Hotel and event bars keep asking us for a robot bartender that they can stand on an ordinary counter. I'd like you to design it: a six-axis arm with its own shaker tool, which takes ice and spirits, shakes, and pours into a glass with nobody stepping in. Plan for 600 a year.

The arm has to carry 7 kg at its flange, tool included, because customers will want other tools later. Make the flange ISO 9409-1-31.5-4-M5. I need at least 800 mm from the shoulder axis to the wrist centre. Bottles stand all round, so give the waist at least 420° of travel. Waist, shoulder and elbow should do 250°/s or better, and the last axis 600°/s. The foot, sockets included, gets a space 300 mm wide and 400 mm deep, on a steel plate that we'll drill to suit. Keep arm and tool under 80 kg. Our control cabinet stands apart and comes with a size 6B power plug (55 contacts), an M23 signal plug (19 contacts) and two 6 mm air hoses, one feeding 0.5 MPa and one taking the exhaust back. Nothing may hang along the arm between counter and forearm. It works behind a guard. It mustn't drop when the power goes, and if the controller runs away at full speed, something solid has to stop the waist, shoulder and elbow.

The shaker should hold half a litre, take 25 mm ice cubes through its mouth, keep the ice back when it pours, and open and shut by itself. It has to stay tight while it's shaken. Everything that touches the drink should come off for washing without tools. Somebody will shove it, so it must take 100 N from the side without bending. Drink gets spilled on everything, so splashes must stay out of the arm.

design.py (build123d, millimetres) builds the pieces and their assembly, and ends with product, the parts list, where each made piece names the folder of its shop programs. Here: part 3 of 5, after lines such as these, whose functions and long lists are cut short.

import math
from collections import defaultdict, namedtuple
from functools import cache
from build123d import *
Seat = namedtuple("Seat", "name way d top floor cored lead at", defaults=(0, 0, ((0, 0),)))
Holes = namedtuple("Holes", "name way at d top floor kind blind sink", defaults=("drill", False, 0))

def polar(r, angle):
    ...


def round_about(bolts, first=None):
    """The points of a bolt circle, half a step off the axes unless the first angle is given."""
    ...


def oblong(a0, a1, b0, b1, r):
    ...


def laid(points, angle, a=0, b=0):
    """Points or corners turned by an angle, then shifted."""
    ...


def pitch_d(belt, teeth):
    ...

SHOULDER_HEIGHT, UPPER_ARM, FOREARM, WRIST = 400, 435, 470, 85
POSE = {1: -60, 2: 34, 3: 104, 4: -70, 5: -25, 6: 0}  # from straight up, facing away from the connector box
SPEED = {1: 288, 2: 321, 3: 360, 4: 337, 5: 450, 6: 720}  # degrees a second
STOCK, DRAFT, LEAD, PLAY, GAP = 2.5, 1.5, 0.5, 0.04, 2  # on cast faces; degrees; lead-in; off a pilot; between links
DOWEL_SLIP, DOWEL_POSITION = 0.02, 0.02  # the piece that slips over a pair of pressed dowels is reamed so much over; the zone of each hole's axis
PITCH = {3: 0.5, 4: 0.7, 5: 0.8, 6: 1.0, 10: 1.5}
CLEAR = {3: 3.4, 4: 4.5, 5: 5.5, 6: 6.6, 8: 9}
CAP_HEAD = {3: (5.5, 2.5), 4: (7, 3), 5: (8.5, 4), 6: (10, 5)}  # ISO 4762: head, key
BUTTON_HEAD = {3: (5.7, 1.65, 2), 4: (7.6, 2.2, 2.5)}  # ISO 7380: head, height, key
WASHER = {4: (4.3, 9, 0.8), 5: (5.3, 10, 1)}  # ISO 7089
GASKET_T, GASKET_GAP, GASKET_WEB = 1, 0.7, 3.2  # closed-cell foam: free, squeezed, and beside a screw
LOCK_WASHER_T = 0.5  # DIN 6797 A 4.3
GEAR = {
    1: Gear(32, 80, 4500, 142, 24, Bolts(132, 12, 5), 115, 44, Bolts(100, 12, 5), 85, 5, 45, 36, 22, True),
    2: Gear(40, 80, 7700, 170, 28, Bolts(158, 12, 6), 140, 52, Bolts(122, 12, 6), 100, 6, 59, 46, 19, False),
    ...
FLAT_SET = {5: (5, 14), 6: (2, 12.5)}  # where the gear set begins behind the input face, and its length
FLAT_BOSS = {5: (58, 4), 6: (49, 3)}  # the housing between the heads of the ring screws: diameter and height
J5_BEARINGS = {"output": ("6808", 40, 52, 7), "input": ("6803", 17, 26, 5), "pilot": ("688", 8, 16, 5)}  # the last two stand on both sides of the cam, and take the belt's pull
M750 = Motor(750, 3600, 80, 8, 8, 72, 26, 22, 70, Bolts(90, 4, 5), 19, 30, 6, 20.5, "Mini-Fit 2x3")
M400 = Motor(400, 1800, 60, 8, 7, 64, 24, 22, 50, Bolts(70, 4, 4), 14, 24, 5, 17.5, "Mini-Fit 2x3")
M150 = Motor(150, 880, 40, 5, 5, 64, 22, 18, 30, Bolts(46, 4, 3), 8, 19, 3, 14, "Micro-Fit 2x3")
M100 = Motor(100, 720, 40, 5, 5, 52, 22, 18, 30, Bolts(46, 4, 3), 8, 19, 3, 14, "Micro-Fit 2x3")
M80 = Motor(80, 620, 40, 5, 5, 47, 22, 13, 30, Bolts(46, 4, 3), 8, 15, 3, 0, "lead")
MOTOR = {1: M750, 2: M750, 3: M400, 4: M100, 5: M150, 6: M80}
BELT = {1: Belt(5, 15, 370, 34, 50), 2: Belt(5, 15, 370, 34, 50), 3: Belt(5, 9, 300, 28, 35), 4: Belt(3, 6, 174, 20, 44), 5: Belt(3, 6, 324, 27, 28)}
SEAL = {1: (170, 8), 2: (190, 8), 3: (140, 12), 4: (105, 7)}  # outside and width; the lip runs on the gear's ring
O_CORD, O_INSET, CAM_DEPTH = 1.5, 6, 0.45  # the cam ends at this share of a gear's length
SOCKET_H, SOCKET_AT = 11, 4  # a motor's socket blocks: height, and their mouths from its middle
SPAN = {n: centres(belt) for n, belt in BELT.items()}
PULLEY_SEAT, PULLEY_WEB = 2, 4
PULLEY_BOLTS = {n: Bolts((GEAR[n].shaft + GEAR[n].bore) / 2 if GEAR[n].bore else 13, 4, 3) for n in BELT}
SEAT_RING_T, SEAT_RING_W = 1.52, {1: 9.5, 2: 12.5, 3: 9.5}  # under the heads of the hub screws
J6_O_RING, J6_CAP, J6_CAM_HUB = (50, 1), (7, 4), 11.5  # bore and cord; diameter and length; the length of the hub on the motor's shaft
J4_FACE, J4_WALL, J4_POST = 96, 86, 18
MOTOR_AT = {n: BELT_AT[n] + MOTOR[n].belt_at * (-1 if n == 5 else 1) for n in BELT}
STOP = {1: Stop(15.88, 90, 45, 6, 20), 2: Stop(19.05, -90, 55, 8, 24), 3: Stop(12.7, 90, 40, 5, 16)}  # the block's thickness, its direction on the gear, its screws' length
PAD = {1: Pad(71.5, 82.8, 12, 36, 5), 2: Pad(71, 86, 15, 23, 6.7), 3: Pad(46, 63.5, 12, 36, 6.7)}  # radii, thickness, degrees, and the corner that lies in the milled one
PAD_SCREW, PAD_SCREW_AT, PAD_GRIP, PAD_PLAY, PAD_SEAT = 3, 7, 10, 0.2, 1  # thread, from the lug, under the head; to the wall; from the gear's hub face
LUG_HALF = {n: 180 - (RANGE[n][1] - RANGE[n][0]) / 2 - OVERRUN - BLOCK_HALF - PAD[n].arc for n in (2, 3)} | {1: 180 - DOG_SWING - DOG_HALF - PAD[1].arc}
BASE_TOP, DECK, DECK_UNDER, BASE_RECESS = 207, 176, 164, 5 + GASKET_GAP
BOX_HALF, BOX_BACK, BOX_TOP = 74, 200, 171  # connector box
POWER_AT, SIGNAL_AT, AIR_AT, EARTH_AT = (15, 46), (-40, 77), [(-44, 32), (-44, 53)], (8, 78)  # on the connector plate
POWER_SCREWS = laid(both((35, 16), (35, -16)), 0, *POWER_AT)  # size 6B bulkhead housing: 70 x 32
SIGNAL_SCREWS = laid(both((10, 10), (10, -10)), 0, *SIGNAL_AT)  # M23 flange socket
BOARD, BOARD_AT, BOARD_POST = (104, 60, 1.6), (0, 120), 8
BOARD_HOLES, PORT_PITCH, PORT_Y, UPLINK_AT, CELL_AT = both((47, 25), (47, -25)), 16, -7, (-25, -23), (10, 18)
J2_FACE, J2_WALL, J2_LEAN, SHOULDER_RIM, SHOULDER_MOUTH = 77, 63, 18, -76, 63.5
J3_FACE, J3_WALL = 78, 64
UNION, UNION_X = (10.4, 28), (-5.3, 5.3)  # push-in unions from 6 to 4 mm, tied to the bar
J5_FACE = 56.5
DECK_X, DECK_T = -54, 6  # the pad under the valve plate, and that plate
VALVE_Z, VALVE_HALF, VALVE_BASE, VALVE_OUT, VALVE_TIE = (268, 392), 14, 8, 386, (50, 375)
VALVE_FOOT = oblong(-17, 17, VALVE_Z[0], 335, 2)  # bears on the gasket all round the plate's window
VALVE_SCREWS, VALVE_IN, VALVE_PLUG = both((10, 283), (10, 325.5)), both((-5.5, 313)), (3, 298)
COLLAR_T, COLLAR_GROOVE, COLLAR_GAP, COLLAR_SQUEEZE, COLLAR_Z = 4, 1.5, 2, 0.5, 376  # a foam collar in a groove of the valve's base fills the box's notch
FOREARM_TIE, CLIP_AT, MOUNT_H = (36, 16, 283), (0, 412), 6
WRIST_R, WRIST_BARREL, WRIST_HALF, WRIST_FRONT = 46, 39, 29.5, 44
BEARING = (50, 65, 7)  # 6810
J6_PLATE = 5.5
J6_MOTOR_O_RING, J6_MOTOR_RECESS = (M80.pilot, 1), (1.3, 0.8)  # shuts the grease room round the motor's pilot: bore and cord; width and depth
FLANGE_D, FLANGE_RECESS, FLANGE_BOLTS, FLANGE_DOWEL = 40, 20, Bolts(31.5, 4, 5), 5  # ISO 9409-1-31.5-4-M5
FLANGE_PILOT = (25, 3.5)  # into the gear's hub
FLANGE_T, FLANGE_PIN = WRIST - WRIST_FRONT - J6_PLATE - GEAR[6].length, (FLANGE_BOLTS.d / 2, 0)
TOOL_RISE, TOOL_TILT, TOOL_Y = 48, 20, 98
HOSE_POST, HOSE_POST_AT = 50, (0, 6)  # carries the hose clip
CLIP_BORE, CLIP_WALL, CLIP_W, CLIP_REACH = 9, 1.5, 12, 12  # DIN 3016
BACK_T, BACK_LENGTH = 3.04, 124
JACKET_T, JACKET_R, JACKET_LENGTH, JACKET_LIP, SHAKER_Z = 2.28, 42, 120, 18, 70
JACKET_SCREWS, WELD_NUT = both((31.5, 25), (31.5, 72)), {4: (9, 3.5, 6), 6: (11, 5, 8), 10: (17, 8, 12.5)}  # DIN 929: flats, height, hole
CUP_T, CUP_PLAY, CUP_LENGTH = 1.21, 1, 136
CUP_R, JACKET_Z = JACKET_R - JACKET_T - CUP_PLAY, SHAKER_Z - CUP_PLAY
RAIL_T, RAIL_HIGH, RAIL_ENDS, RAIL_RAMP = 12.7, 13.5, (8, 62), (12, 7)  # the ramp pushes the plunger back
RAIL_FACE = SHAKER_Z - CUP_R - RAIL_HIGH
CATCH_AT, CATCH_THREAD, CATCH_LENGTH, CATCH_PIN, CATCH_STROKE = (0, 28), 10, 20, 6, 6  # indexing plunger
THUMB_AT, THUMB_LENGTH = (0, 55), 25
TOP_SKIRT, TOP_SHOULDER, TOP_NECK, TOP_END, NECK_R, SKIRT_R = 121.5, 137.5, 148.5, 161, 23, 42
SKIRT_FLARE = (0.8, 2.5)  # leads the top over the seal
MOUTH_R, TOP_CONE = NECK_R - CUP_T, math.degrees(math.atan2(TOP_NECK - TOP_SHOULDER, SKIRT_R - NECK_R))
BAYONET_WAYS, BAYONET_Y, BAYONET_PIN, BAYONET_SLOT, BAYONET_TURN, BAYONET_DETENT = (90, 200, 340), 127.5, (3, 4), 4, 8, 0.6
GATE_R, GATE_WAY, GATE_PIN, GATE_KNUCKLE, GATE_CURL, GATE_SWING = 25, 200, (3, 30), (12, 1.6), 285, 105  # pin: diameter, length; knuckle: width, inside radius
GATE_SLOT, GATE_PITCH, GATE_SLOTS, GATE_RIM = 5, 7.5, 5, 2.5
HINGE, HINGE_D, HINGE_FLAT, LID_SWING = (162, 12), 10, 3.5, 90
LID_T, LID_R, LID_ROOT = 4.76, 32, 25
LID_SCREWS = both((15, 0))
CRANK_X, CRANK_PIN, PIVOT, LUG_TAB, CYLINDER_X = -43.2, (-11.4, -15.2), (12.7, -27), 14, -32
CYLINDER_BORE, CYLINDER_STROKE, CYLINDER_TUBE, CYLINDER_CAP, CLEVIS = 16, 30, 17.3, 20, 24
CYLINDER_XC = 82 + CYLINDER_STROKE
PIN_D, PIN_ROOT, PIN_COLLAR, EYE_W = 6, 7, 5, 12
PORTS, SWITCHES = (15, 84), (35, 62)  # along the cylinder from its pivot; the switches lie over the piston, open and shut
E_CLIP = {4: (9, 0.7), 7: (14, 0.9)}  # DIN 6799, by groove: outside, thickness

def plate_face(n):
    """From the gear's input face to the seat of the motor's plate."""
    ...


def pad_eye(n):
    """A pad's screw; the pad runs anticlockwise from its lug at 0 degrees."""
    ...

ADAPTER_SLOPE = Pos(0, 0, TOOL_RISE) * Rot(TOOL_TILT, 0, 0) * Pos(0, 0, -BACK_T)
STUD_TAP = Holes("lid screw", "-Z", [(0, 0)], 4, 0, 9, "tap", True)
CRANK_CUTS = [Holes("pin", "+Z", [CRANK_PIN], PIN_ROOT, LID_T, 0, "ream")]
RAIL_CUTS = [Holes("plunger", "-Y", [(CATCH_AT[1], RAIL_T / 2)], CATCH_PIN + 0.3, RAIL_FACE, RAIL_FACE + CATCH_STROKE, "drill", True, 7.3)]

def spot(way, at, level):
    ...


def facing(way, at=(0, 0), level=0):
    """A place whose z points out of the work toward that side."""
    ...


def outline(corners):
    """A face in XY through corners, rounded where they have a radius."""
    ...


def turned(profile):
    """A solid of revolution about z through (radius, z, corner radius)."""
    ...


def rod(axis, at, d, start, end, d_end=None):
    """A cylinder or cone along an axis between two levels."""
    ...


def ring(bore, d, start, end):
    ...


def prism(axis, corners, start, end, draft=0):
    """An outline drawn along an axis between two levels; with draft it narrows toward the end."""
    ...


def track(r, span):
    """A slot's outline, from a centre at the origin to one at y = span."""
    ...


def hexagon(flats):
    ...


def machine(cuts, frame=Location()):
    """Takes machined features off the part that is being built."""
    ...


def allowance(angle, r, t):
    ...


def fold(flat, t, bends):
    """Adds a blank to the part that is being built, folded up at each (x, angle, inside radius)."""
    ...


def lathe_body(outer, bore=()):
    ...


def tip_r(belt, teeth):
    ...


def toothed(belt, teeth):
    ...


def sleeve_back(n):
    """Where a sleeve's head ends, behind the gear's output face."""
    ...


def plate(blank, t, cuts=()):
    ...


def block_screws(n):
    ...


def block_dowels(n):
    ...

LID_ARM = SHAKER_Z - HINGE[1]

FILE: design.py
def lid_blank():
    with BuildSketch() as blank:
        add(outline([(-LID_ROOT, -6, 3), (LID_ROOT, -6, 3), (LID_ROOT, 7, 6), (11, 22, 12), (16, 40), (-16, 40), (-11, 22, 12), (-LID_ROOT, 7, 6)]))
        with Locations((0, LID_ARM)):
            Circle(LID_R)
            Circle(CLEAR[4] / 2, mode=Mode.SUBTRACT)
        with Locations(*LID_SCREWS):
            Circle(CLEAR[3] / 2, mode=Mode.SUBTRACT)
    return blank.face()


def make_lid_lever():
    return plate(lid_blank(), LID_T)


def crank_blank():
    with BuildSketch() as blank:
        add(outline([(29, 11, 9.5), (-45, 7, 4), (-34, -39, 7)]))
        with Locations(CRANK_PIN):
            Circle(PIN_ROOT)
        add(outline([(-15, -1, 2), (-36, 0, 3), (-31, -17, 3)]), mode=Mode.SUBTRACT)
        with BuildSketch(mode=Mode.SUBTRACT):  # the shaft's flat clocks it for welding
            Circle(HINGE_D / 2 + 0.1)
            with Locations((0, -HINGE_FLAT - 0.6)):
                Rectangle(HINGE_D, HINGE_D, align=(Align.CENTER, Align.MAX), mode=Mode.SUBTRACT)
    return blank.face()


def make_lid_crank():
    return plate(crank_blank(), LID_T, CRANK_CUTS)


# The drawn cup and the spun top: their insides, the cup's from its closed end, the top's from its mouth.
CUP_INSIDE = [(0, CUP_T), (CUP_R - CUP_T, CUP_T, 5), (CUP_R - CUP_T, CUP_LENGTH)]
TOP_INSIDE = [(MOUTH_R, 0), (MOUTH_R, TOP_END - TOP_NECK, 2.5 + CUP_T), (SKIRT_R - CUP_T, TOP_END - TOP_SHOULDER, 3),
              (SKIRT_R - CUP_T, TOP_END - TOP_SKIRT - SKIRT_FLARE[1], 2.5 + CUP_T), (SKIRT_R - CUP_T + SKIRT_FLARE[0], TOP_END - TOP_SKIRT)]
# The middle line of a bayonet slot, across and along the top: in from the skirt's edge, then round and a little back, so that the seal holds the pin past centre.
BAYONET_SEAT = TOP_END - BAYONET_Y - (BAYONET_SLOT - BAYONET_PIN[0]) / 2
BAYONET_PATH = [(BAYONET_TURN, TOP_END - TOP_SKIRT + BAYONET_SLOT), (BAYONET_TURN, BAYONET_SEAT - BAYONET_DETENT), (0, BAYONET_SEAT)]


def make_shaker_cup():
    with BuildPart() as cup:
        add(turned([*CUP_INSIDE, (CUP_R, CUP_LENGTH), (CUP_R, 0, 5 + CUP_T), (0, 0)]))
    return cup.part


def rail_blank():
    (start, end), (run, rise), back = RAIL_ENDS, RAIL_RAMP, RAIL_FACE + RAIL_HIGH
    return outline([(start + run, RAIL_FACE, 3), (end, RAIL_FACE, 2), (end, back), (start, back), (start, RAIL_FACE + rise, 2)])

def make_cup_rail():  # seal welded to the cup all round
    return plate(rail_blank(), RAIL_T, RAIL_CUTS)


def make_shaker_top():
    """Its shoulder is a cone and its neck has no lip, so that it drains."""
    mouth, neck, shoulder, flare, edge = TOP_INSIDE
    lean = math.degrees(math.atan2(*SKIRT_FLARE))
    rise, lift = (CUP_T * math.tan(math.radians(angle / 2)) for angle in (90 - TOP_CONE, lean))
    with BuildPart() as top:
        add(turned([*TOP_INSIDE, *laid([polar(CUP_T, -lean)], 0, *edge), (SKIRT_R, flare[1] - lift, flare[2] - CUP_T), (SKIRT_R, shoulder[1] - rise, shoulder[2] + CUP_T),
                    (NECK_R, neck[1] - rise, neck[2] - CUP_T), (NECK_R, mouth[1])]))
        with BuildSketch(*[Plane(Rot(0, 0, way) * facing("+X", level=CUP_R)) for way in BAYONET_WAYS]):
            for a, b in zip(BAYONET_PATH, BAYONET_PATH[1:]):
                SlotCenterPoint((Vector(a) + Vector(b)) / 2, b, BAYONET_SLOT)
        extrude(amount=6, mode=Mode.SUBTRACT)
    return top.part


# The gate lies on the cone with its edge. Its pin lies across the cone, where both its ends touch and are welded.
GATE_SEAT = TOP_END - TOP_NECK + (GATE_R - MOUTH_R) * math.tan(math.radians(TOP_CONE))
GATE_HINGE = (22.6, CUP_T + GATE_KNUCKLE[1])
GATE_BEND = (GATE_HINGE[0] + allowance(GATE_CURL, GATE_KNUCKLE[1], CUP_T) / 2, GATE_CURL, GATE_KNUCKLE[1])


def gate_blank():
    half = GATE_KNUCKLE[0] / 2
    with BuildSketch() as blank:
        Circle(GATE_R)
        split(bisect_by=Plane.YZ.offset(GATE_HINGE[0] - 1), keep=Keep.BOTTOM)
        add(outline(oblong(0, 2 * GATE_BEND[0] - GATE_HINGE[0] + 0.1, -half, half, 0)))
        for k in range(GATE_SLOTS):
            y = GATE_PITCH * (k - (GATE_SLOTS - 1) / 2)
            reach = math.sqrt((GATE_R - GATE_RIM - GATE_SLOT / 2) ** 2 - y ** 2)
            SlotCenterPoint((-GATE_RIM, y), (-reach, y), GATE_SLOT, mode=Mode.SUBTRACT)
    return blank.face()


def make_ice_gate():
    with BuildPart() as gate:
        fold(gate_blank(), CUP_T, [GATE_BEND])
    return gate.part


# The seal, drawn free, is a channel of 60 Shore A silicone that grips the cup's rim. It stands clear of the top's skirt. Over the bayonet's last
# millimetre the cone bends its lip 0.8 inward, with about 30 N, and the drink presses the lip tighter
SEAL_DEPTH, SEAL_GRIP = 4, 0.1
SEAL_GROOVE = (2 * (CUP_R - CUP_T + SEAL_GRIP), 2 * (CUP_R - SEAL_GRIP), 0, SEAL_DEPTH)
SEAL_OUTSIDE = laid([(1.3, -SEAL_DEPTH), (1.3, 0.4), (0, 1.6), (-2, 4.8)], 0, CUP_R, SEAL_DEPTH)
SEAL_INSIDE = laid([(-2.3, -SEAL_DEPTH), (-2.3, 1.6), (-2.9, 4.8)], 0, CUP_R, SEAL_DEPTH)


def make_shaker_seal():
    with BuildPart() as seal:
        add(lathe_body(SEAL_OUTSIDE, SEAL_INSIDE))
        add(ring(*SEAL_GROOVE), mode=Mode.SUBTRACT)
    return seal.part


# The stopper's bead stands 5 high in a gap of 4.5 when the lid is shut. Its stud is screwed hard onto the lever and squeezes it by a tenth.
BEAD_R, BEAD_HIGH, STOPPER_LIP, STOPPER_HIGH, STOPPER_BORE, STUD_D = NECK_R - CUP_T / 2, 5, 3, 16, 7.7, 8
STOPPER_OUTSIDE = [(0, 0), (NECK_R + 3, 0), (NECK_R + 2.8, STOPPER_LIP, 1), (BEAD_R + 1.4, STOPPER_LIP), (BEAD_R + 1.2, BEAD_HIGH, 0.5), (BEAD_R - 1.2, BEAD_HIGH, 0.5),
                   (BEAD_R - 1.4, STOPPER_LIP), (15, STOPPER_LIP, 0.5), (10.5, STOPPER_HIGH, 4), (0, STOPPER_HIGH)]
STOPPER_HOLLOW = [(6.5, 0), (12.5, 0), (9.4, 10, 1), (6.8, 10, 1)]
# A groove in its back leaves the bead on two thin webs, so that the lid's 24 N press it in all round the mouth, far from the hinge too
RELIEF_HALF, BEAD_WEB = 2.6, 1
BEAD_RELIEF = laid([(-RELIEF_HALF, 0), (RELIEF_HALF, 0), (RELIEF_HALF - 0.2, STOPPER_LIP - BEAD_WEB, 0.5), (0.2 - RELIEF_HALF, STOPPER_LIP - BEAD_WEB, 0.5)], 0, BEAD_R)


def make_lid_stopper():
    with BuildPart() as stopper:
        add(turned(STOPPER_OUTSIDE))
        add([turned(STOPPER_HOLLOW), turned(BEAD_RELIEF)], mode=Mode.SUBTRACT)
        Hole(STOPPER_BORE / 2)
    return stopper.part


def stud_profile():
    r, head = STUD_D / 2, 0.9 * STOPPER_HIGH
    return [(3.2, head + 3), (r + 2.5, head + 1.5), (r + 2.5, head + 0.3), (r + 2.2, head), (r, head), (r, LEAD), (r - LEAD, 0)], []


def make_stopper_stud():
    with BuildPart() as stud:
        add(lathe_body(*stud_profile()))
        machine([STUD_TAP])
    return stud.part


def make_encoder_board():
    with BuildPart() as board:
        Box(*BOARD, align=(Align.CENTER, Align.CENTER, Align.MIN))
        with Locations(*BOARD_HOLES):
            Hole(1.6)
        with Locations(*laid([(-23.24, 6), (23.24, -6)], 0, *CELL_AT)):  # for the AA cell's holder
            Hole(1.32)
    return board.part


# ---------------------------------------------------------------- bought units. Gears: the input face on z = 0, the body below


def gear_way(gear):
    """Turns a unit round that is driven from its hub's side."""
    return Pos(0, 0, -gear.length) * Rot(0, 180, 0) if gear.hub_first else Location()


def hub_taps(n):
    gear = GEAR[n]
    top = FLANGE_PILOT[1] * (n == 6) - gear.length
    return Holes("hub screws", "-Z", round_about(gear.hub_bolts), gear.hub_bolts.screw, top, top + 2 * gear.hub_bolts.screw + 2, "tap")


def cup_r(n):
    """The inside radius of a gear's flexible cup."""
    return GEAR[n].size * 1.2


def ring_holes(n):
    return Holes("ring screws", "+Z", round_about(GEAR[n].ring_bolts), CLEAR[GEAR[n].ring_bolts.screw], 0, -GEAR[n].thick)


def make_flexspline(n):
    """The flexspline with the outer ring of the crossed roller bearing."""
    gear = GEAR[n]
    r, t, pilot, shaft, hub = gear.ring / 2, gear.thick, (gear.pilot - PLAY) / 2, gear.shaft / 2 + 0.03, gear.hub / 2 + 0.03
    front = [(shaft, gear.pilot_h), (pilot - LEAD, gear.pilot_h), (pilot, gear.pilot_h - LEAD), (pilot, 0)]
    cup = [(hub, -2), (cup_r(n) + 0.6, -2), (cup_r(n) + 0.6, -CAM_DEPTH * gear.length), (cup_r(n), -CAM_DEPTH * gear.length), (cup_r(n), -2), (shaft, -2)]
    with BuildPart() as unit:
        add(gear_way(gear) * turned([*front, (r - LEAD, 0), (r, -LEAD), (r, LEAD - t), (r - LEAD, -t), (hub, -t), *cup]))
        machine([ring_holes(n)], gear_way(gear))
        if n in STOP:
            machine([Holes("stop dowels", "-Z", block_dowels(n).at, STOP[n].dowel, -t, STOP[n].dowel_length / 2 - t)], gear_way(gear))
    return unit.part


def make_circular_spline(n):
    """The circular spline with the inner ring of the crossed roller bearing."""
    gear = GEAR[n]
    r, end, bore, floor = (gear.hub - PLAY) / 2, -gear.length, gear.shaft / 2 + 0.03, -0.5 * gear.length
    with BuildPart() as unit:
        with Locations(gear_way(gear)):
            add(turned([(bore, end), (r - LEAD, end), (r, end + LEAD), (r, -2.05), (cup_r(n) + 0.65, -2.05), (cup_r(n) + 0.65, floor), (bore, floor)]))
            add(ring(gear.hub - O_INSET - 0.5, gear.hub - O_INSET + 3.5, end, end + 0.8 * O_CORD), mode=Mode.SUBTRACT)
        machine([hub_taps(n)], gear_way(gear))
    return unit.part


def flat_levels(n):
    """A flat gear set's open end, the back of its teeth and cam, and the back of its cup."""
    start, length = FLAT_SET[n]
    return -start, -start - length / 2, -start - length


def j6_race(r):
    """The V of J6's crossed rollers, toward the hub's face."""
    return [(r, -17.5), (r + 2, -19.5), (r, -21.5)]


def make_flat_circular_spline(n):
    """The circular spline with the housing on both its sides."""
    gear, (start, _, end), (boss, high), teeth = GEAR[n], flat_levels(n), FLAT_BOSS[n], cup_r(n) + 0.6
    r, t, hub = gear.ring / 2, gear.thick, gear.hub / 2 + 0.03
    with BuildPart() as unit:
        if n == 5:
            near, far, pilot, back = J5_BEARINGS["input"][2] / 2, J5_BEARINGS["output"][2] / 2, (gear.pilot - PLAY) / 2, -t - gear.pilot_h
            add(turned([(near, 0), (boss / 2, 0), (boss / 2, -high), (r, -high), (r, LEAD - t), (r - LEAD, -t), (pilot, -t), (pilot, back + LEAD), (pilot - LEAD, back),
                        (far, back), (far, end), (teeth, end), (teeth, start), (near, start)]))
        else:
            add(turned([(teeth, 0), (r - LEAD, 0), (r, -LEAD), (r, -t), (boss / 2, -t), (boss / 2, -t - high), (hub, -t - high), *j6_race(hub)[::-1], (hub, end - 0.5), (teeth, end - 0.5)]))
            add(ring(J6_O_RING[0] - 0.4, J6_O_RING[0] + 2.2, -0.8 * J6_O_RING[1], 0), mode=Mode.SUBTRACT)
        machine([ring_holes(n)])
    return unit.part


def make_flat_flexspline(n):
    """The flexible cup with the output hub."""
    gear, (start, _, end), wall = GEAR[n], flat_levels(n), cup_r(n) + 0.55
    r, face = (gear.hub - PLAY) / 2, -gear.length
    with BuildPart() as unit:
        add(turned([(0, end + 2), (cup_r(n), end + 2), (cup_r(n), start - 0.05), (wall, start - 0.05), (wall, end + 0.05), (r, end + 0.05), *j6_race(r) * (n == 6),
                    (r, face + LEAD), (r - LEAD, face), (0, face)]))
        if n == 5:
            _, _, d, width = J5_BEARINGS["pilot"]
            machine([Seat("pilot bearing", "+Z", d, end + 2, end - width)])
        else:
            machine([Seat("flange pilot", "-Z", FLANGE_PILOT[0], face, face + FLANGE_PILOT[1]), Seat("screw way", "+Z", J6_CAP[0], end + 2, face),
                     Holes("dowel", "-Z", [FLANGE_PIN], FLANGE_DOWEL + DOWEL_SLIP, face, face + 5.5)])
        machine([hub_taps(n)])
    return unit.part


def make_j5_bearing(name):
    _, bore, d, width = J5_BEARINGS[name]
    top = 0 if name == "input" else flat_levels(5)[2]
    return ring(bore, d, top - width, top)


def key_of(motor, start, end, play=0):
    """A DIN 6885 key on a motor's shaft, or its keyway."""
    return prism("Z", oblong(0, motor.shaft / 2 + 0.4 * motor.key + 10 * play, -motor.key / 2 - play, motor.key / 2 + play, 0), start, end)


def shaft_taps(n):
    return Holes("pulley screws", "+Z", round_about(PULLEY_BOLTS[n]), 3, GEAR[n].nose, GEAR[n].nose - 8, "tap")


def make_wave_generator(n):
    gear = GEAR[n]
    with BuildPart() as unit:
        add(ring(gear.bore, gear.shaft - PLAY, 1 - gear.length, gear.nose))
        add(gear_way(gear) * ring(gear.shaft - 1, 2 * cup_r(n) - 0.1, -CAM_DEPTH * gear.length, -0.25 * gear.length))  # the cam and its thin bearing
        machine([shaft_taps(n)])
    return unit.part


def make_flat_wave_generator(n):
    gear, (start, cam, end) = GEAR[n], flat_levels(n)
    with BuildPart() as unit:
        add(ring(gear.bore, 2 * cup_r(n) - 0.1, cam, start - 0.5))  # the cam and its thin bearing
        if n == 5:
            (_, near, _, _), (_, far, _, width) = J5_BEARINGS["input"], J5_BEARINGS["pilot"]
            add([rod("Z", (0, 0), gear.shaft - PLAY, 0.05, gear.nose), rod("Z", (0, 0), near - PLAY, cam, 0.05), rod("Z", (0, 0), far + 2, cam, end + 0.05),
                 rod("Z", (0, 0), far - PLAY, cam, end - width + 0.5)])
            machine([shaft_taps(n)])
        else:
            add([ring(gear.bore, gear.shaft, -J6_CAM_HUB, gear.nose), ring(CLEAR[3], gear.shaft, -J6_CAM_HUB, J6_PLATE - M80.nose)])
            add(key_of(M80, J6_PLATE - M80.nose, 0, 0.01), mode=Mode.SUBTRACT)
    return unit.part


def make_o_ring(n):
    bore, cord = J6_O_RING if n == 6 else (GEAR[n].hub - O_INSET, O_CORD)
    return Torus((bore + cord) / 2, cord / 2)


def make_j6_motor_o_ring():
    bore, cord = J6_MOTOR_O_RING
    return Torus((bore + cord) / 2, cord / 2)


def make_j6_sealing_cap():
    """Drawn free, 0.3 over its bore."""
    r, length = J6_CAP[0] / 2 + 0.15, J6_CAP[1]
    return lathe_body([(r, 0), (r, LEAD - length), (r - LEAD, -length)])


def make_lip_seal(n):
    """Drawn free: its rubber case is 0.3 over the seat, its lip 0.8 under the ring."""
    r, outer, w = GEAR[n].ring / 2, SEAL[n][0] / 2 + 0.15, SEAL[n][1]
    return turned([(r + 1, 0), (outer, 0), (outer, w), (outer - 2, w), (outer - 2, 2), (r + 3, 2), (r + 2.5, w - 1), (r + 0.5, w - 1), (r - 0.4, w - 2)])


# Motors: the face on z = 0, the shaft up, the sockets on +y with their mouths toward -x.
def socket_levels(motor):
    return 9 - motor.stator, -motor.stator - motor.brake - motor.encoder / 2


def socket_block(motor, z, inner):
    return prism("Z", oblong(-SOCKET_AT, 10, inner, motor.side / 2 + SOCKET_H, 1), z - 8, z + 8)


def make_stator(motor):
    half = motor.side / 2
    with BuildPart() as stator:
        add(prism("Z", oblong(-half, half, -half, half, motor.corner), -motor.stator, 0))
        for x, y in round_about(motor.bolts):
            relief = laid(track(CAP_HEAD[motor.bolts.screw][0] / 2 + 0.7, 10), math.degrees(math.atan2(y, x)) - 90, x, y)
            add([prism("Z", relief, -motor.stator, -motor.flange), rod("Z", (x, y), CLEAR[motor.bolts.screw], -motor.flange, 0)], mode=Mode.SUBTRACT)
        add(rod("Z", (0, 0), motor.pilot - PLAY, 0, 2.5))
        if motor.plug != "lead":
            add(socket_block(motor, socket_levels(motor)[0], half - 2))
        add(rod("Z", (0, 0), motor.shaft + 0.06, -motor.stator, 3), mode=Mode.SUBTRACT)
        add(rod("Z", (0, 0), half + 1, 6 - motor.stator, -motor.flange - 3), mode=Mode.SUBTRACT)
    return stator.part


def end_tap(motor):
    return Holes("end screw", "+Z", [(0, 0)], motor.bolts.screw, motor.nose, motor.nose - 2 * motor.bolts.screw, "tap")


def make_rotor(motor):
    with BuildPart() as rotor:
        add(rod("Z", (0, 0), motor.shaft - 0.02, 1 - motor.stator - motor.brake, motor.nose))
        add(rod("Z", (0, 0), motor.side / 2, 6.1 - motor.stator, -motor.flange - 3.1))  # magnets
        add(rod("Z", (0, 0), 0.6 * motor.side, -motor.stator - 8, -motor.stator - 5))  # brake disc
        add(key_of(motor, 5, motor.nose - 2))
        machine([end_tap(motor)])
    return rotor.part


def make_brake(motor):
    with BuildPart() as brake:
        add(ring(motor.shaft + 1, motor.side - 0.6, -motor.stator - motor.brake, -motor.stator))
        add(rod("Z", (0, 0), 0.6 * motor.side + 2, -motor.stator - 8.2, -motor.stator - 4.8), mode=Mode.SUBTRACT)
    return brake.part


def make_encoder(motor):
    top = -motor.stator - motor.brake
    with BuildPart() as encoder:
        add(turned([(0, top), (0.43 * motor.side, top), (0.43 * motor.side, top - motor.encoder, 3), (0, top - motor.encoder)]))
        if motor.plug != "lead":
            add(socket_block(motor, socket_levels(motor)[1], 0))
    return encoder.part


def set_screw_of(n):
    """In a motor pulley's hub, opposite the key: thread, level, and the hub's radius."""
    motor = MOTOR[n]
    return (3, 6, 9) if motor.side == 40 else (4, 7, motor.shaft / 2 + 7)


def make_motor_pulley(n):
    motor, belt = MOTOR[n], BELT[n]
    start, end, (d, z, hub) = motor.belt_at - belt.width / 2 - 1, motor.belt_at + belt.width / 2 + 1, set_screw_of(n)
    with BuildPart() as pulley:
        extrude(Pos(0, 0, start) * toothed(belt, belt.small), end - start, dir=(0, 0, 1))
        add([rod("Z", (0, 0), int(pitch_d(belt, belt.small) + belt.pitch + 0.3), a, a + 1) for a in (start - 1, end)])
        add(rod("Z", (0, 0), 2 * hub, 3, start - 1))
        add([rod("Z", (0, 0), motor.shaft, 0, end + 1), key_of(motor, 0, end + 1, 0.01), rod("X", (0, z), d, 0, -hub)], mode=Mode.SUBTRACT)
    return pulley.part


def make_belt(n):
    """Round the gear's pulley at the origin and the motor's on +y."""
    belt = BELT[n]
    large, small = tip_r(belt, belt.large), tip_r(belt, belt.small)
    lean = math.degrees(math.asin((large - small) / SPAN[n]))

    def loop(more):
        a, b = (Vector(polar(large + more, angle)) for angle in (lean, 180 - lean))
        c, d = (Vector(polar(small + more, angle)) + (0, SPAN[n]) for angle in (180 - lean, lean))
        return Wire([Edge.make_three_point_arc(a, (0, -large - more), b), Edge.make_line(b, c),
                     Edge.make_three_point_arc(c, (0, SPAN[n] + small + more), d), Edge.make_line(d, a)])

    with BuildPart() as band:
        extrude(Face(loop(belt.pitch / 3), [loop(0.02)]), belt.width / 2, both=True)
    return band.part


def make_bearing_ring(outer):
    bore, d, w = BEARING
    middle = (bore + d) / 4 + (0.03 if outer else -0.03)
    race = [(middle, 0), (middle, 2), (middle - 1, w / 2), (middle, w - 2), (middle, w)]
    return turned([*race, ((d if outer else bore) / 2, w), ((d if outer else bore) / 2, 0)])


def make_screw(kind, d, length):
    """The bearing face on z = 0, the shank below."""
    tip = [(0, -length), (0.38 * d, -length), (d / 2, 0.12 * d - length), (d / 2, 0)]
    if kind == "Cap":
        (head, key), high = CAP_HEAD[d], d
        top = [(head / 2, 0), (head / 2, 0.9 * d), (0.45 * head, d), (0, d)]
    elif kind == "Set":
        key, high, top = d / 2, 0, [(0, 0)]
    else:
        head, high, key = BUTTON_HEAD[round(d)]
        top = [(head / 2, 0), (head / 2, 0.15 * high), (0.36 * head, high, 0.3 * head), (0, high)]
    with BuildPart() as screw:
        add(turned(tip + top))
        add(prism("Z", hexagon(key), high, high - 0.35 * d), mode=Mode.SUBTRACT)
    return screw.part


def make_washer(d):
    bore, outer, t = WASHER[d]
    return ring(bore, outer, 0, t)


def make_dowel(d, length):
    return lathe_body([(0.4 * d, length), (d / 2, length - 0.1 * d), (d / 2, 0.1 * d), (0.4 * d, 0)])


def make_weld_nut(d):
    flats, high, hole = WELD_NUT[d]
    with BuildPart() as nut:
        add([prism("Z", laid(hexagon(flats), 30), 0, high), rod("Z", (0, 0), hole - 0.1, -0.6, 0)])
        Hole(d / 2)
    return nut.part


def make_e_clip(groove):
    d, t = E_CLIP[groove]
    with BuildPart() as clip:
        add(ring(groove, d, 0, t))
        add(prism("Z", oblong(0, d, -0.42 * groove, 0.42 * groove, 0), 0, t), mode=Mode.SUBTRACT)
    return clip.part


POSTS = {"Board post": (3, 5.5, BOARD_POST, 4, 6), "Motor post": (4, 7, J4_POST, 8, 10), "Hose post": (5, 8, HOSE_POST, 9, 10)}  # thread, flats, length, stud, tapped depth


def make_post(name):
    d, flats, length, stud, depth = POSTS[name]
    with BuildPart() as post:
        add(prism("Z", hexagon(flats), 0, length))
        add(rod("Z", (0, 0), d, 0, -stud))
        add(rod("Z", (0, 0), d, length, length - depth), mode=Mode.SUBTRACT)
    return post.part


CLIP_EYE = (CLIP_REACH, CLIP_BORE / 2 + CLIP_WALL)


def make_hose_clip():
    with BuildPart() as clip:
        add([prism("Z", oblong(-6, CLIP_REACH + 1, -CLIP_W / 2, CLIP_W / 2, 1), 0, CLIP_WALL - 0.2), rod("Y", CLIP_EYE, CLIP_BORE + 2 * CLIP_WALL - 0.2, -CLIP_W / 2, CLIP_W / 2)])
        add([rod("Y", CLIP_EYE, CLIP_BORE, -CLIP_W, CLIP_W), rod("Z", (0, 0), CLEAR[5], 0, CLIP_WALL)], mode=Mode.SUBTRACT)
    return clip.part


def make_thumb_screw():
    """The plastic tip on z = 0, the knob below."""
    knob = -THUMB_LENGTH
    return lathe_body([(2, 0), (2, -1.3), (2.4, -1.3), (3, -1.9), (3, knob), (11.5, knob), (12, knob - 0.5), (12, knob - 4.5), (11.5, knob - 5)])


STOPPER_SCREW_LENGTH = 12


def make_stopper_screw():
    """A knurled M4 thumb screw: the bearing face on z = 0, the shank below."""
    end = -STOPPER_SCREW_LENGTH
    return lathe_body([(7.5, 9.5), (8, 9), (8, 6.5), (7.5, 6), (4, 6), (4, 0), (2, 0), (2, end + 0.5), (1.5, end)])


def make_plunger_body():
    """The collar's face on z = 0, the thread above."""
    with BuildPart() as body:
        add([prism("Z", hexagon(14), -5, 0), rod("Z", (0, 0), CATCH_THREAD, 0, CATCH_LENGTH)])
        add([rod("Z", (0, 0), 4.04, -5, 0), rod("Z", (0, 0), CATCH_PIN + 0.04, 0, CATCH_LENGTH)], mode=Mode.SUBTRACT)
    return body.part


def make_plunger_pin():
    r, tip = CATCH_PIN / 2, CATCH_LENGTH + CATCH_STROKE
    return lathe_body([(r - 1, tip), (r, tip - 1), (r, CATCH_STROKE), (2, CATCH_STROKE), (2, -5), (5, -5), (5, -13), (9, -15, 1), (9, -19, 2)])


def make_bayonet_pin():
    r, length = BAYONET_PIN[0] / 2, BAYONET_PIN[1]
    return lathe_body([(r - 0.3, length), (r, length - 0.3), (r, 0.8), (1.5 * r, 0.8), (1.5 * r, 0)])


def make_tie_mount():
    with BuildPart() as mount:
        add(prism("Z", oblong(-4, 4, -6.5, 6.5, 1), 0, MOUNT_H))
        add([prism("X", oblong(-3, 3, 3.4, 4.8, 0), -5, 5), rod("Z", (0, 0), 6.2, 1.5, MOUNT_H), rod("Z", (0, 0), CLEAR[3], 0, 1.5)], mode=Mode.SUBTRACT)
    return mount.part


def make_power_socket():
    with BuildPart() as socket:
        add(prism("Z", oblong(-40, 40, -21.5, 21.5, 4), 0, 4))
        add(prism("Z", oblong(-29, 29, -21, 21, 4), 4, 28))
        add(prism("Z", oblong(-26, 26, -18, 18, 2), 10, 28), mode=Mode.SUBTRACT)
        add(prism("Z", oblong(-22, 22, -17, 17, 2), -8, 24))
        add([rod("Z", (3.6 * k, y), 2.4, 18, 24) for k in range(-5, 6) for y in range(-12, 13, 6)], mode=Mode.SUBTRACT)
        add([rod("Z", p, CLEAR[4], 0, 4) for p in laid(POWER_SCREWS, 0, -POWER_AT[0], -POWER_AT[1])], mode=Mode.SUBTRACT)
    return socket.part


def make_signal_socket():
    with BuildPart() as socket:
        add(prism("Z", oblong(-13, 13, -13, 13, 3), 0, 2.5))
        add(lathe_body([(11, 20), (11, 0), (10, 0), (10, -8)]))
        add(ring(16, 19, 8, 20), mode=Mode.SUBTRACT)
        add([rod("Z", p, CLEAR[3], 0, 2.5) for p in laid(SIGNAL_SCREWS, 0, -SIGNAL_AT[0], -SIGNAL_AT[1])], mode=Mode.SUBTRACT)
    return socket.part


def make_air_inlet():
    with BuildPart() as union:
        add(prism("Z", hexagon(17), 0, 5))
        add(lathe_body([(6, 12), (6, 0), (7, 0), (7, -14), (6, -14), (6, -18)]))
        Hole(2)
    return union.part


def make_hose_union():
    return ring(4, UNION[0], -UNION[1] / 2, UNION[1] / 2)


def make_air_inlet_nut():
    with BuildPart() as nut:
        add(prism("Z", hexagon(17), 0, 4))
        Hole(7)
    return nut.part


VALVE_TAPS = Holes("screws", "-Z", VALVE_SCREWS, 3, 0, 6, "tap")
VALVE_PORTS, VALVE_SOCKET = [(-2, VALVE_OUT, 4), (-2, VALVE_OUT, 12.5)], (-7, VALVE_OUT, 22.5)


def make_valve_set():
    """A 5/2 valve on a base that carries the inlet and socket below and two elbows and a potted M8 socket at its front end."""
    with BuildPart() as valve:
        add([prism("Z", corners, 0, VALVE_BASE) for corners in (VALVE_FOOT, oblong(-VALVE_HALF, VALVE_HALF, VALVE_Z[0], VALVE_OUT - 6, 2))])
        add(prism("Z", oblong(-VALVE_HALF, VALVE_HALF, COLLAR_Z - COLLAR_T, COLLAR_Z, 0), 0, VALVE_BASE), mode=Mode.SUBTRACT)
        add(prism("Z", oblong(COLLAR_GROOVE - VALVE_HALF, VALVE_HALF - COLLAR_GROOVE, COLLAR_Z - COLLAR_T, COLLAR_Z, 0), 0, VALVE_BASE - COLLAR_GROOVE))
        add(prism("Z", oblong(-7.5, 7.5, VALVE_Z[0] + 2, 335, 1.5), VALVE_BASE, 20))
        add(prism("Z", oblong(-VALVE_HALF - 4, -8, VALVE_OUT - 8, VALVE_Z[1], 1), 0, 28))
        add(rod("X", VALVE_SOCKET[1:], 10, VALVE_SOCKET[0], -9))
        add([rod("X", (y, z), 7.6, x, -9) for x, y, z in VALVE_PORTS])
        add([*[rod("Z", p, 10, 0, -10) for p in VALVE_IN], prism("Z", laid(oblong(-7, 7, -3, 3, 0.5), 0, *VALVE_PLUG), 0, -7)])
        machine([VALVE_TAPS])
    return valve.part


# The lid's cylinder: its pivot at the origin, the rod toward +y, the pins along z.
CYLINDER_IN = math.dist(PIVOT, laid([CRANK_PIN], 0, *HINGE)[0])
STROKE = round(math.dist(PIVOT, laid([CRANK_PIN], LID_SWING, *HINGE)[0]) - CYLINDER_IN, 2)
PORT_AT, PORT_HIGH, PORT_OUT, SWITCH_AT = -15, 24, 12, -CYLINDER_TUBE / 2 - 3
PISTON, CYLINDER_NOSE = (29, 41), CYLINDER_XC - 22


def make_cylinder_barrel():
    cap, tube, thread = CYLINDER_CAP / 2, CYLINDER_TUBE / 2, CYLINDER_BORE / 2
    with BuildPart() as barrel:
        add(rod("Y", (0, 0), CYLINDER_BORE, -7, 9))
        add(prism("Z", oblong(-thread, thread, -7, 20, 5), -EYE_W / 2, EYE_W / 2), mode=Mode.INTERSECT)
        add(facing("+Y") * lathe_body([(thread, CYLINDER_NOSE + 17), (thread, CYLINDER_NOSE), (cap, CYLINDER_NOSE), (cap, CYLINDER_NOSE - 12), (tube, CYLINDER_NOSE - 12),
                                       (tube, 21), (cap, 21), (cap, 9)]))
        for y in PORTS:  # speed controllers with push-in ports
            add([rod("X", (y, 0), 9, 0, PORT_AT - 4), rod("X", (y, 0), 6, PORT_AT, -PORT_HIGH), rod("Z", (PORT_AT, y), 7.6, 0, PORT_OUT)])
        add([rod("Z", (0, 0), PIN_D + 0.02, -EYE_W, EYE_W), rod("Y", (0, 0), CYLINDER_BORE, PISTON[0], PISTON[1] + CYLINDER_STROKE),
             rod("Y", (0, 0), 6.06, PISTON[1], CYLINDER_XC)], mode=Mode.SUBTRACT)
    return barrel.part


def make_cylinder_rod():
    """With its lock nut and clevis."""
    half, root = EYE_W / 2, CYLINDER_IN - CLEVIS
    with BuildPart() as piston:
        add([rod("Y", (0, 0), CYLINDER_BORE - 0.06, PISTON[0] + 0.05, PISTON[1]), rod("Y", (0, 0), 6, PISTON[1], root), prism("Y", laid(hexagon(10), 30), root - 3.2, root),
             rod("Y", (0, 0), 9.8, root, root + 9), prism("Z", oblong(-half, half, root + 9, CYLINDER_IN + 7, 1), -half, half)])
        add([rod("Z", (0, CYLINDER_IN), PIN_D + 0.02, -EYE_W, EYE_W), prism("Z", oblong(-half, half, CYLINDER_IN - 12, CYLINDER_IN + 7, 0), -3, 3)], mode=Mode.SUBTRACT)
    return piston.part


def make_lid_switch():
    """A reed switch on a steel band, which a screw through its two ears draws tight round the barrel."""
    r = CYLINDER_TUBE / 2
    with BuildPart() as switch:
        add([rod("Y", (0, 0), 2 * r + 1, -3, 3), prism("Z", oblong(SWITCH_AT - 3, 1 - r, -7, 7, 1), -3, 3), prism("Y", oblong(-2.5, 2.5, r, r + 5.5, 0), -3, 3)])
        add([rod("Y", (0, 0), 2 * r, -8, 8), prism("Y", oblong(-0.5, 0.5, r - 1, r + 6, 0), -4, 4)], mode=Mode.SUBTRACT)
        add([rod("X", (0, r + 3), 2.5, -2.5, 3.5), rod("X", (0, r + 3), 4.5, -4.2, -2.5)])
    return switch.part


def make_lid_bush():
    return lathe_body([(9, 1), (9, 0), (HINGE_D / 2 + 1.04, 0), (HINGE_D / 2 + 1.04, -3)], [(HINGE_D / 2 + 0.02, 1), (HINGE_D / 2 + 0.02, -3)])


def make_earth_lock_washer():
    with BuildPart() as washer:
        add(ring(4.3, 8, 0, LOCK_WASHER_T))
        add([prism("Z", laid(oblong(3, 5, -0.4, 0.4, 0), a), 0, LOCK_WASHER_T) for a in range(0, 360, 45)], mode=Mode.SUBTRACT)
    return washer.part


def make_tapping_screw():
    return turned([(0, -13), (0.3, -13), (1.45, -10.7), (1.45, 0), (2.75, 0), (2.75, 2.4, 1.2), (0, 2.4)])


# ---------------------------------------------------------------- where the links stand

BASE = Location()
SHOULDER = Rot(0, 0, POSE[1] - 90)
ARM = SHOULDER * Pos(0, 0, SHOULDER_HEIGHT) * Rot(0, POSE[2], 0)
ELBOW = ARM * Pos(0, 0, UPPER_ARM) * Rot(0, POSE[3], 0)
FORE = ELBOW * Rot(0, 0, POSE[4])
HAND = FORE * Pos(0, 0, FOREARM) * Rot(0, POSE[5], 0)
FLANGE = HAND * Pos(0, 0, WRIST) * Rot(0, 0, POSE[6])
TOOL = FLANGE * ADAPTER_SLOPE * Pos(0, -TOOL_Y, BACK_T)
LINKS = ["base", "shoulder", "upper arm", "elbow", "forearm", "wrist", "tool"]
AXES = {1: (SHOULDER, (0, 0, 1)), 2: (ARM, (0, 1, 0)), 3: (ELBOW, (0, 1, 0)), 4: (FORE, (0, 0, 1)), 5: (HAND, (0, 1, 0)), 6: (FLANGE, (0, 0, 1))}


def frame(origin, z, y):
    return Plane(origin, x_dir=Vector(y).cross(Vector(z)), z_dir=z).location


# Each drive's frame: the origin on its gear's input face, z toward the pulley, y toward the motor.
J2_WAY = spot("+Y", polar(1, -90 - J2_LEAN), 0)
DRIVE = {
    1: frame((0, 0, DECK), (0, 0, -1), (0, 1, 0)),
    2: SHOULDER * frame((0, J2_FACE, SHOULDER_HEIGHT), (0, -1, 0), J2_WAY),
    3: ELBOW * frame((0, J3_FACE, 0), (0, -1, 0), (0, 0, -1)),
    4: ELBOW * frame((0, 0, J4_FACE), (0, 0, -1), (-1, 0, 0)),
    5: FORE * frame((0, J5_FACE, FOREARM), (0, 1, 0), (0, 0, -1)),
    6: HAND * frame((0, 0, WRIST_FRONT + J6_PLATE), (0, 0, -1), (0, 1, 0))}
CARRIER = {1: "base", 2: "shoulder", 3: "elbow", 4: "elbow", 5: "forearm", 6: "wrist"}
DRIVEN = {1: "shoulder", 2: "upper arm", 3: "upper arm", 4: "forearm", 5: "wrist", 6: "tool"}
SENSE = {1: -1, 2: -1, 3: 1, 4: -1, 5: 1, 6: -1}  # how the driven link turns about the drive's z as the axis goes forward
OUTPUT = {n: DRIVE[n] * Rot(0, 0, SENSE[n] * POSE[n] + J2_LEAN * (n == 2)) for n in DRIVE}
PLATE = {n: DRIVE[n] * Pos(0, 0, plate_face(n)) for n in SEAL} | {5: DRIVE[5] * Pos(0, SPAN[5] - SPAN[4], MOTOR_AT[5])}
SERVO = {n: DRIVE[n] * Pos(0, SPAN[n], MOTOR_AT[n]) * Rot(180 * (n != 5), 0, -90 * (MOTOR[n].side == 40)) for n in BELT} | {6: HAND * Pos(0, 0, WRIST_FRONT) * Rot(0, 0, 180)}
PANEL = frame((0, BOX_BACK, 0), (0, 1, 0), (0, 0, 1))
VALVE = FORE * frame((DECK_X - GASKET_GAP - DECK_T, 0, 0), (-1, 0, 0), (0, 0, 1))
ON_DECK = VALVE * Pos(0, 0, GASKET_GAP)
CYLINDER = TOOL * frame((CYLINDER_X, *PIVOT), (-1, 0, 0), Vector(0, *laid([CRANK_PIN], 0, *HINGE)[0]) - Vector(0, *PIVOT))
CUP, TOP = TOOL * facing("+Y", (0, SHAKER_Z)), TOOL * facing("-Y", (0, SHAKER_Z), TOP_END)

GATE = TOP * Rot(0, 0, GATE_WAY) * Pos(0, 0, GATE_SEAT)
CATCH = TOOL * Pos(*CATCH_AT, -BACK_T)
LID = TOOL * frame((0, HINGE[0], HINGE[1] - HINGE_FLAT), (0, 0, -1), (0, 1, 0))


def point(place, p=(0, 0, 0)):
    return [round(c, 3) for c in (place * Pos(*p)).position]


def toward(place, v=(0, 0, 1)):
    return [round(c, 7) for c in ((place * Pos(*v)).position - place.position).normalized()]


def moves(place, *legs):
    return [point(Rot(place.orientation), leg) for leg in legs]


# ---------------------------------------------------------------- the list of pieces

pieces = {}
WHITE, COVER_WHITE, CAST, ALLOY, STEEL, STAINLESS = "#f4f2ec paint", "#f4f2ec plastic", "aluminium A356", "aluminium 6061-T6", "mild steel S235", "stainless steel 304"
for names, material, finish in (
        (["Base", "Shoulder", "Upper arm", "Elbow", "Forearm"], CAST, WHITE),
        (["Large cap", "Small cap", "Shoulder cover", "Arm cover", "Elbow cover", "Fork cover"], "ABS", COVER_WHITE),
        (["Valve box"], "ABS", "#1b1a19 plastic"),
        (["Valve plate"], ALLOY, WHITE),
        (["Wrist housing", "Wrist bearing spacer", "J6 motor flange", "Tool adapter", *[f"J{n} gear pulley" for n in BELT]], ALLOY, "aluminium"),
        ([f"J{n} cable sleeve" for n in SEAL], "acetal (POM)", "black plastic"),
        (["Large motor plate", "Middle motor plate", "Small motor plate", "Bottom cover", "Cell cover", "Connector plate", "Tie bracket", "Tie bar"], STEEL, "zinc steel"),
        ([*[f"J{n} stop block" for n in STOP], "J1 stop dog", *[f"J{n} seat ring" for n in SEAT_RING_W]], STEEL, "zinc steel"),
        ([f"{name} gasket" for name in ("Large cap", "Small cap", "Shoulder", "Arm", "Elbow", "Fork", "Cell", "Connector", "Valve", "Deck", "Outlet", "Bottom")], "foam", "grey rubber"),
        ([f"J{n} buffer pad" for n in PAD], "rubber", "black rubber"),  # a polyurethane compound
        (["Wrist trunnion", "Tool flange"], "steel C45", "nickel"),
        (["Back plate", "Cylinder lug", "Pivot pin", "Shaker jacket", "Shaker cup", "Cup rail", "Shaker top", "Ice gate", "Lid shaft", "Lid lever", "Lid crank", "Stopper stud"],
         STAINLESS, "stainless steel"),
        (["Lid stopper", "Shaker seal"], "silicone", "black rubber"),
        (["Coil liner"], "PET", "white plastic"),
        (["Encoder board"], "FR4", "green")):
    pieces |= {name: {"folder": name.lower().replace(" ", "_"), "material": material, "finish": finish} for name in names}
pieces["Coil liner"]["flexible"] = True


def buy(name, what, finish, grams, **more):
    pieces[name] = {"bought": what, "finish": finish, "grams": grams, **more}


def tapped(holes, place=Location()):
    return [{"male": False, "d": holes.d, "pitch": PITCH[holes.d], "from": point(place, spot(holes.way, p, holes.top)),
             "to": point(place, spot(holes.way, p, holes.floor))} for p in holes.at]


RING_PART = {n: f"J{n} circular spline" if n in FLAT_SET else f"J{n} flexspline" for n in GEAR}
HUB_PART = {n: f"J{n} flexspline" if n in FLAT_SET else f"J{n} circular spline" for n in GEAR}
for n, gear in GEAR.items():
    unit = f"strain wave reducer size {gear.size}, {gear.ratio}:1, input to {math.ceil(SPEED[n] * (gear.ratio + 1) / 600) * 100} rpm, "
    unit += "flat gear set in a housing made to order, with sealed ball bearings " + ", ".join(b[0] for b in J5_BEARINGS.values()) if n == 5 else "with crossed roller bearing and lip seals"
    unit += {5: "", 6: ", flat unit"}.get(n, ", hollow shaft")
    ring_share, hub_share = {5: (0.59, 0.21), 6: (0.6, 0.27)}.get(n, (0.33, 0.54))
    buy(RING_PART[n], unit, "steel", round(ring_share * gear.grams), material="alloy steel 42CrMo4")
    buy(HUB_PART[n], unit, "blackened steel", round(hub_share * gear.grams), material="alloy steel 42CrMo4", threads=tapped(hub_taps(n), gear_way(gear)))
    buy(f"J{n} wave generator", unit, "steel", round(0.13 * gear.grams), material="alloy steel 42CrMo4", threads=tapped(shaft_taps(n)) if n in BELT else [])
    if n == 5:
        for name, grams in zip(J5_BEARINGS, (33, 8, 4)):
            buy(f"J5 {name} bearing", unit, "steel", grams)
for stop in STOP.values():
    buy(f"Stop dowel {stop.dowel}x{stop.dowel_length}", f"hardened dowel pin ISO 8734 {stop.dowel} m6 x {stop.dowel_length}", "steel", round(stop.dowel ** 2 * stop.dowel_length / 162, 1))
for motor in (M750, M400, M150, M100, M80):
    unit = f"AC servo motor {motor.watts} W 200 V, to 6500 rpm, {motor.side} mm face, with 24 V brake and 17 bit absolute encoder, shaft seal, short frame made to order"
    for part, finish, share in (("Stator", "black paint", 0.55), ("Rotor", "steel", 0.2), ("Brake", "blackened steel", 0.2), ("Encoder", "red plastic", 0.05)):
        buy(f"{part} {motor.watts} W", unit, finish, round(share * motor.grams), threads=tapped(end_tap(motor)) if part == "Rotor" else [])
for n, grams in ((1, 125), (3, 60), (4, 9), (5, 14)):
    d, z, hub = set_screw_of(n)
    buy(f"Motor pulley {BELT[n].small}T", f"flanged timing pulley HTD {BELT[n].pitch}M, {BELT[n].small} teeth, bore {MOTOR[n].shaft} with keyway", "aluminium", grams,
        material=ALLOY, threads=tapped(Holes("set screw", "-X", [(0, z)], d, -hub, -MOTOR[n].shaft / 2)))
for n, belt in BELT.items():
    buy(f"Belt {belt.length}", f"timing belt HTD {belt.length}-{belt.pitch}M-{belt.width}", "black rubber", round(belt.length * belt.width * belt.pitch / 1300), material="rubber CR")
for n, (d, w) in SEAL.items():
    buy(f"J{n} lip seal", f"rotary shaft seal {GEAR[n].ring} x {d} x {w} NBR" + ", made to order" * (n != 3), "black rubber", round(d * w / 20), material="rubber NBR")
    pieces[f"J{n} O-ring"] = {"bought": f"ORING {GEAR[n].hub - O_INSET}x{O_CORD}", "material": "rubber NBR"}
buy("Wrist bearing inner ring", "sealed ball bearing 6810, 50 x 65 x 7", "steel", 23)
buy("Wrist bearing outer ring", "sealed ball bearing 6810, 50 x 65 x 7", "steel", 29)
for name, finish, grams in (("Board post", "brass", 1.5), ("Motor post", "zinc steel", 7), ("Hose post", "stainless steel", 22)):
    d, _, length, stud, depth = POSTS[name]
    buy(name, f"hexagon spacer M{d} x {length}, male and female, {finish}", finish, grams,
        threads=[{"male": male, "d": d, "pitch": PITCH[d], "from": [0, 0, start], "to": [0, 0, end]} for male, start, end in ((True, 0, -stud), (False, length, length - depth))])
pieces["J6 O-ring"] = {"bought": "ORING {}x{}".format(*J6_O_RING), "material": "rubber NBR"}
pieces["J6 motor O-ring"] = {"bought": "ORING {}x{}".format(*J6_MOTOR_O_RING), "material": "rubber NBR"}
buy("J6 sealing cap", "sealing cap {} x {} NBR".format(*J6_CAP), "black rubber", 0.2, material="rubber NBR")
buy("Hose clip", f"rubber-lined P-clip DIN 3016, {CLIP_BORE} x {CLIP_W}, stainless", "black rubber", 5, material=STAINLESS)
buy("Thumb screw", f"knurled thumb screw M6 x {THUMB_LENGTH} with acetal tip and locking patch, stainless", "stainless steel", 22, material=STAINLESS,
    threads=[{"male": True, "d": 6, "pitch": PITCH[6], "from": [0, 0, -THUMB_LENGTH], "to": [0, 0, -1.9]}])
buy("Stopper screw", f"knurled thumb screw M4 x {STOPPER_SCREW_LENGTH}, high head, with locking patch, stainless", "stainless steel", 9, material=STAINLESS,
    threads=[{"male": True, "d": 4, "pitch": PITCH[4], "from": [0, 0, 0], "to": [0, 0, -STOPPER_SCREW_LENGTH]}])
buy("Tie mount", "screw-on cable tie mount 13 x 8", "black plastic", 0.5, material="PA6")
buy("Power socket", "heavy-duty bulkhead connector size 6B, 55 contacts and earth, 250 V 10 A", "grey paint", 170)
buy("Signal socket", "M23 flange socket, 19 contacts", "nickel", 45)
buy("Air inlet", "push-in bulkhead union 6 mm, M14 x 1", "nickel", 22, threads=[{"male": True, "d": 14, "pitch": 1, "from": [0, 0, 0], "to": [0, 0, -14]}])
buy("Air inlet nut", "lock nut M14 x 1", "nickel", 3, threads=[{"male": False, "d": 14, "pitch": 1, "from": [0, 0, 0], "to": [0, 0, 4]}])
buy("Hose union", "reducing push-in union 6 to 4 mm", "white plastic", 3, material="PBT-GF30")
buy("Valve set", "5/2 solenoid valve 24 V 0.4 W, spring return, on a sealed base made to order, with push-in fittings and an IP67 M8 socket", "dark grey plastic", 120, material=ALLOY, threads=tapped(VALVE_TAPS))
for name, grams in (("Cylinder barrel", 85), ("Cylinder rod", 42)):
    buy(name, f"pneumatic cylinder ISO 6432 {CYLINDER_BORE} x {CYLINDER_STROKE}, magnetic piston, with ISO 8140 clevis and speed controllers", "stainless steel", grams)
PLUNGER = f"indexing plunger M{CATCH_THREAD} x {CATCH_LENGTH}, pin {CATCH_PIN} x {CATCH_STROKE}, spring 6 to 16 N, stainless"
buy("Plunger body", PLUNGER, "stainless steel", 14, material=STAINLESS, threads=[{"male": True, "d": CATCH_THREAD, "pitch": PITCH[CATCH_THREAD], "from": [0, 0, 0], "to": [0, 0, CATCH_LENGTH]}])
buy("Plunger pin", PLUNGER, "stainless steel", 20, material=STAINLESS)
buy("Bayonet pin", "weld pin {} x {} for capacitor discharge, stainless".format(*BAYONET_PIN), "stainless steel", 0.3, material=STAINLESS)
pieces["Gate pin"] = {"bought": "ISO2338 {}x{}".format(*GATE_PIN), "finish": "stainless steel", "material": STAINLESS}
buy("Lid switch", "cylinder reed switch 24 V with its lead and screw band clamp", "black plastic", 3, material="PA6", flexible=True)
buy("Earth lock washer", "toothed lock washer DIN 6797 A 4.3", "zinc steel", 0.1)
for name, d, grams in (("Weld nut", 4, 1.5), ("Weld nut M6", 6, 3), ("Weld nut M10", CATCH_THREAD, 11)):
    buy(name, f"hexagon weld nut DIN 929 M{d}, stainless", "stainless steel", grams, material=STAINLESS, threads=tapped(Holes("thread", "+Z", [(0, 0)], d, WELD_NUT[d][1], -0.6)))
buy("Lid bush", "flanged plain bush 10 x 12 x 4, food grade polymer", "black plastic", 0.4, material="acetal (POM)")
pieces |= {f"Dowel {size}": {"bought": f"ISO2338 {size}"} for size in ("3x10", "5x10", "5x12")} | {f"Washer M{d}": {"bought": f"ISO7089 M{d}"} for d in WASHER}
pieces |= {f"E-clip {groove}": {"bought": f"DIN6799 {groove}", "finish": "stainless steel", "material": "stainless steel 301"} for groove in E_CLIP}
pieces["Tapping screw"] = {"bought": "TAPPING 2.9x13"}

# ---------------------------------------------------------------- assembly, step by step

places, bodies, joins, benches = defaultdict(list), defaultdict(list, base=[]), [], [[]]


def copy(name, body, place):
    places[name].append(place)
    bodies[body].append(f"{name}-{len(places[name])}")
    return bodies[body][-1]


def step(copies, place, way=(0, 0, 1), travel=60, **more):
    benches[-1].append({"put": copies, **(more or {"from": toward(place, way), "travel": travel})})


def put(name, body, place, way=(0, 0, 1), travel=60, **more):
    step([copy(name, body, place)], place, way, travel, **more)
    return bodies[body][-1]


def aside():
    benches.append([])


def bring(group, place, way=(0, 0, 1), travel=200, **more):
    """Fits what has been built aside."""
    steps = benches.pop()
    benches[-1].append({"group": group, "steps": steps})
    step(["@" + group], place, way, travel, **more)


def screws(kind, d, length, body, seats, travel=40, **way):
    """Cap screws are class 12.9, the others stainless. All are set with thread locker, of food grade on the tool, but for those that touch ABS or carry earth."""
    name = f"{kind} screw M{d}x{length}"
    pieces[name] = {"bought": {"Cap": "ISO4762", "Stainless": "ISO4762", "Button": "ISO7380", "Set": "ISO4026"}[kind] + f" M{d}x{length}"}
    if kind != "Cap":
        pieces[name] |= {"finish": "stainless steel", "material": STAINLESS}
    step([copy(name, body, seat) for seat in seats], seats[0], travel=travel, **way)
    return bodies[body][-1]


def at(place, points, level=0, way="+Z"):
    return [place * facing(way, p, level) for p in points]


def ring_side(n):
    body, place = (DRIVEN[n], OUTPUT[n]) if GEAR[n].hub_first else (CARRIER[n], DRIVE[n])
    return body, place


def hub_side(n):
    body, place = (CARRIER[n], DRIVE[n]) if GEAR[n].hub_first else (DRIVEN[n], OUTPUT[n])
    return body, place


def fit_gear(n, length):
    """Screws a gear unit on by its ring."""
    gear, (body, place) = GEAR[n], ring_side(n)
    parts = [copy(RING_PART[n], body, place), copy(HUB_PART[n], *hub_side(n)), copy(f"J{n} wave generator", f"J{n} input", DRIVE[n])]
    parts += [copy(f"J5 {name} bearing", DRIVEN[n] if name == "pilot" else body, place) for name in J5_BEARINGS if n == 5]
    place = place * gear_way(gear)
    step(parts, place, (0, 0, 1 if n == 5 else -1), 110)
    level, way = (-FLAT_BOSS[n][1], "+Z") if n == 5 else (-gear.thick, "-Z")
    under_block = block_screws(n).at if n in STOP else []
    screws("Cap", gear.ring_bolts.screw, length, body, at(place, [p for p in ring_holes(n).at if all(math.dist(p, q) > 1 for q in under_block)], level, way), 80)
    if under_block:
        stop = STOP[n]
        pins = [copy(f"Stop dowel {stop.dowel}x{stop.dowel_length}", body, seat) for seat in at(place, block_dowels(n).at, level - stop.dowel_length / 2)]
        step(pins, place, (0, 0, -1))
        joins.extend([pin, parts[0], "press"] for pin in pins)
        put(f"J{n} stop block", body, place * Pos(0, 0, level - stop.thick), (0, 0, -1))
        screws("Cap", gear.ring_bolts.screw, stop.screw, body, at(place, under_block, level - stop.thick + block_screws(n).floor, way), 80)
    if n in SEAL:
        body, place = hub_side(n)
        put(f"J{n} O-ring", body, place * gear_way(gear) * Pos(0, 0, 0.4 * O_CORD - gear.length), (0, 0, -1), 70)


def screw_hub(n, under, length, travel):
    """On J1 to J3 the heads bear on a steel ring. J2's M6 take 10 kN each: 100 MPa on the casting, and twice the peak torque by friction."""
    gear, (body, place) = GEAR[n], hub_side(n)
    place, level = place * gear_way(gear), -gear.length - under - SEAT_RING_T * (n in SEAT_RING_W)
    if n in SEAT_RING_W:
        put(f"J{n} seat ring", body, place * Pos(0, 0, level), (0, 0, -1), travel)
    screws("Cap", gear.hub_bolts.screw, length, body, at(place, round_about(gear.hub_bolts), level, "-Z"), travel)


def fit_pads(n, body, floor):
    """floor: on the axis at the pads' seats, x toward the lug, z out of the casting."""
    seats = [floor * Rot(0, 0, LUG_HALF[n]), floor * Rot(0, 0, -LUG_HALF[n]) * Pos(0, 0, PAD[n].thick) * Rot(180, 0, 0)]
    step([copy(f"J{n} buffer pad", body, seat) for seat in seats], floor, travel=80)
    [(a, b)] = laid([pad_eye(n)], LUG_HALF[n])
    screws("Button", PAD_SCREW, 16, body, at(floor, [(a, b), (a, -b)], PAD_GRIP), 80)


def fit_sleeve(n, link):
    joins.append([put(f"J{n} cable sleeve", DRIVEN[n], OUTPUT[n] * Pos(0, 0, sleeve_back(n)), travel=90), link, "press"])


def fit_seal(n, link, body, place):
    joins.append([put(f"J{n} lip seal", body, place, (0, 0, -1), 40), link, "press"])


def motor_parts(n):
    watts = MOTOR[n].watts
    return [copy(f"{part} {watts} W", CARRIER[n], SERVO[n]) for part in ("Stator", "Brake", "Encoder")] + [copy(f"Rotor {watts} W", "J6 input" if n == 6 else f"J{n} motor", SERVO[n])]


servos, pulleys, belts, brackets = {}, {}, {}, {}


def fit_gear_pulley(n, travel):
    seat = DRIVE[n] * Pos(0, 0, GEAR[n].nose - PULLEY_SEAT)
    put(f"J{n} gear pulley", f"J{n} input", seat, travel=travel)
    screws("Cap", 3, 10, f"J{n} input", at(seat, round_about(PULLEY_BOLTS[n]), PULLEY_SEAT + PULLEY_WEB), travel)
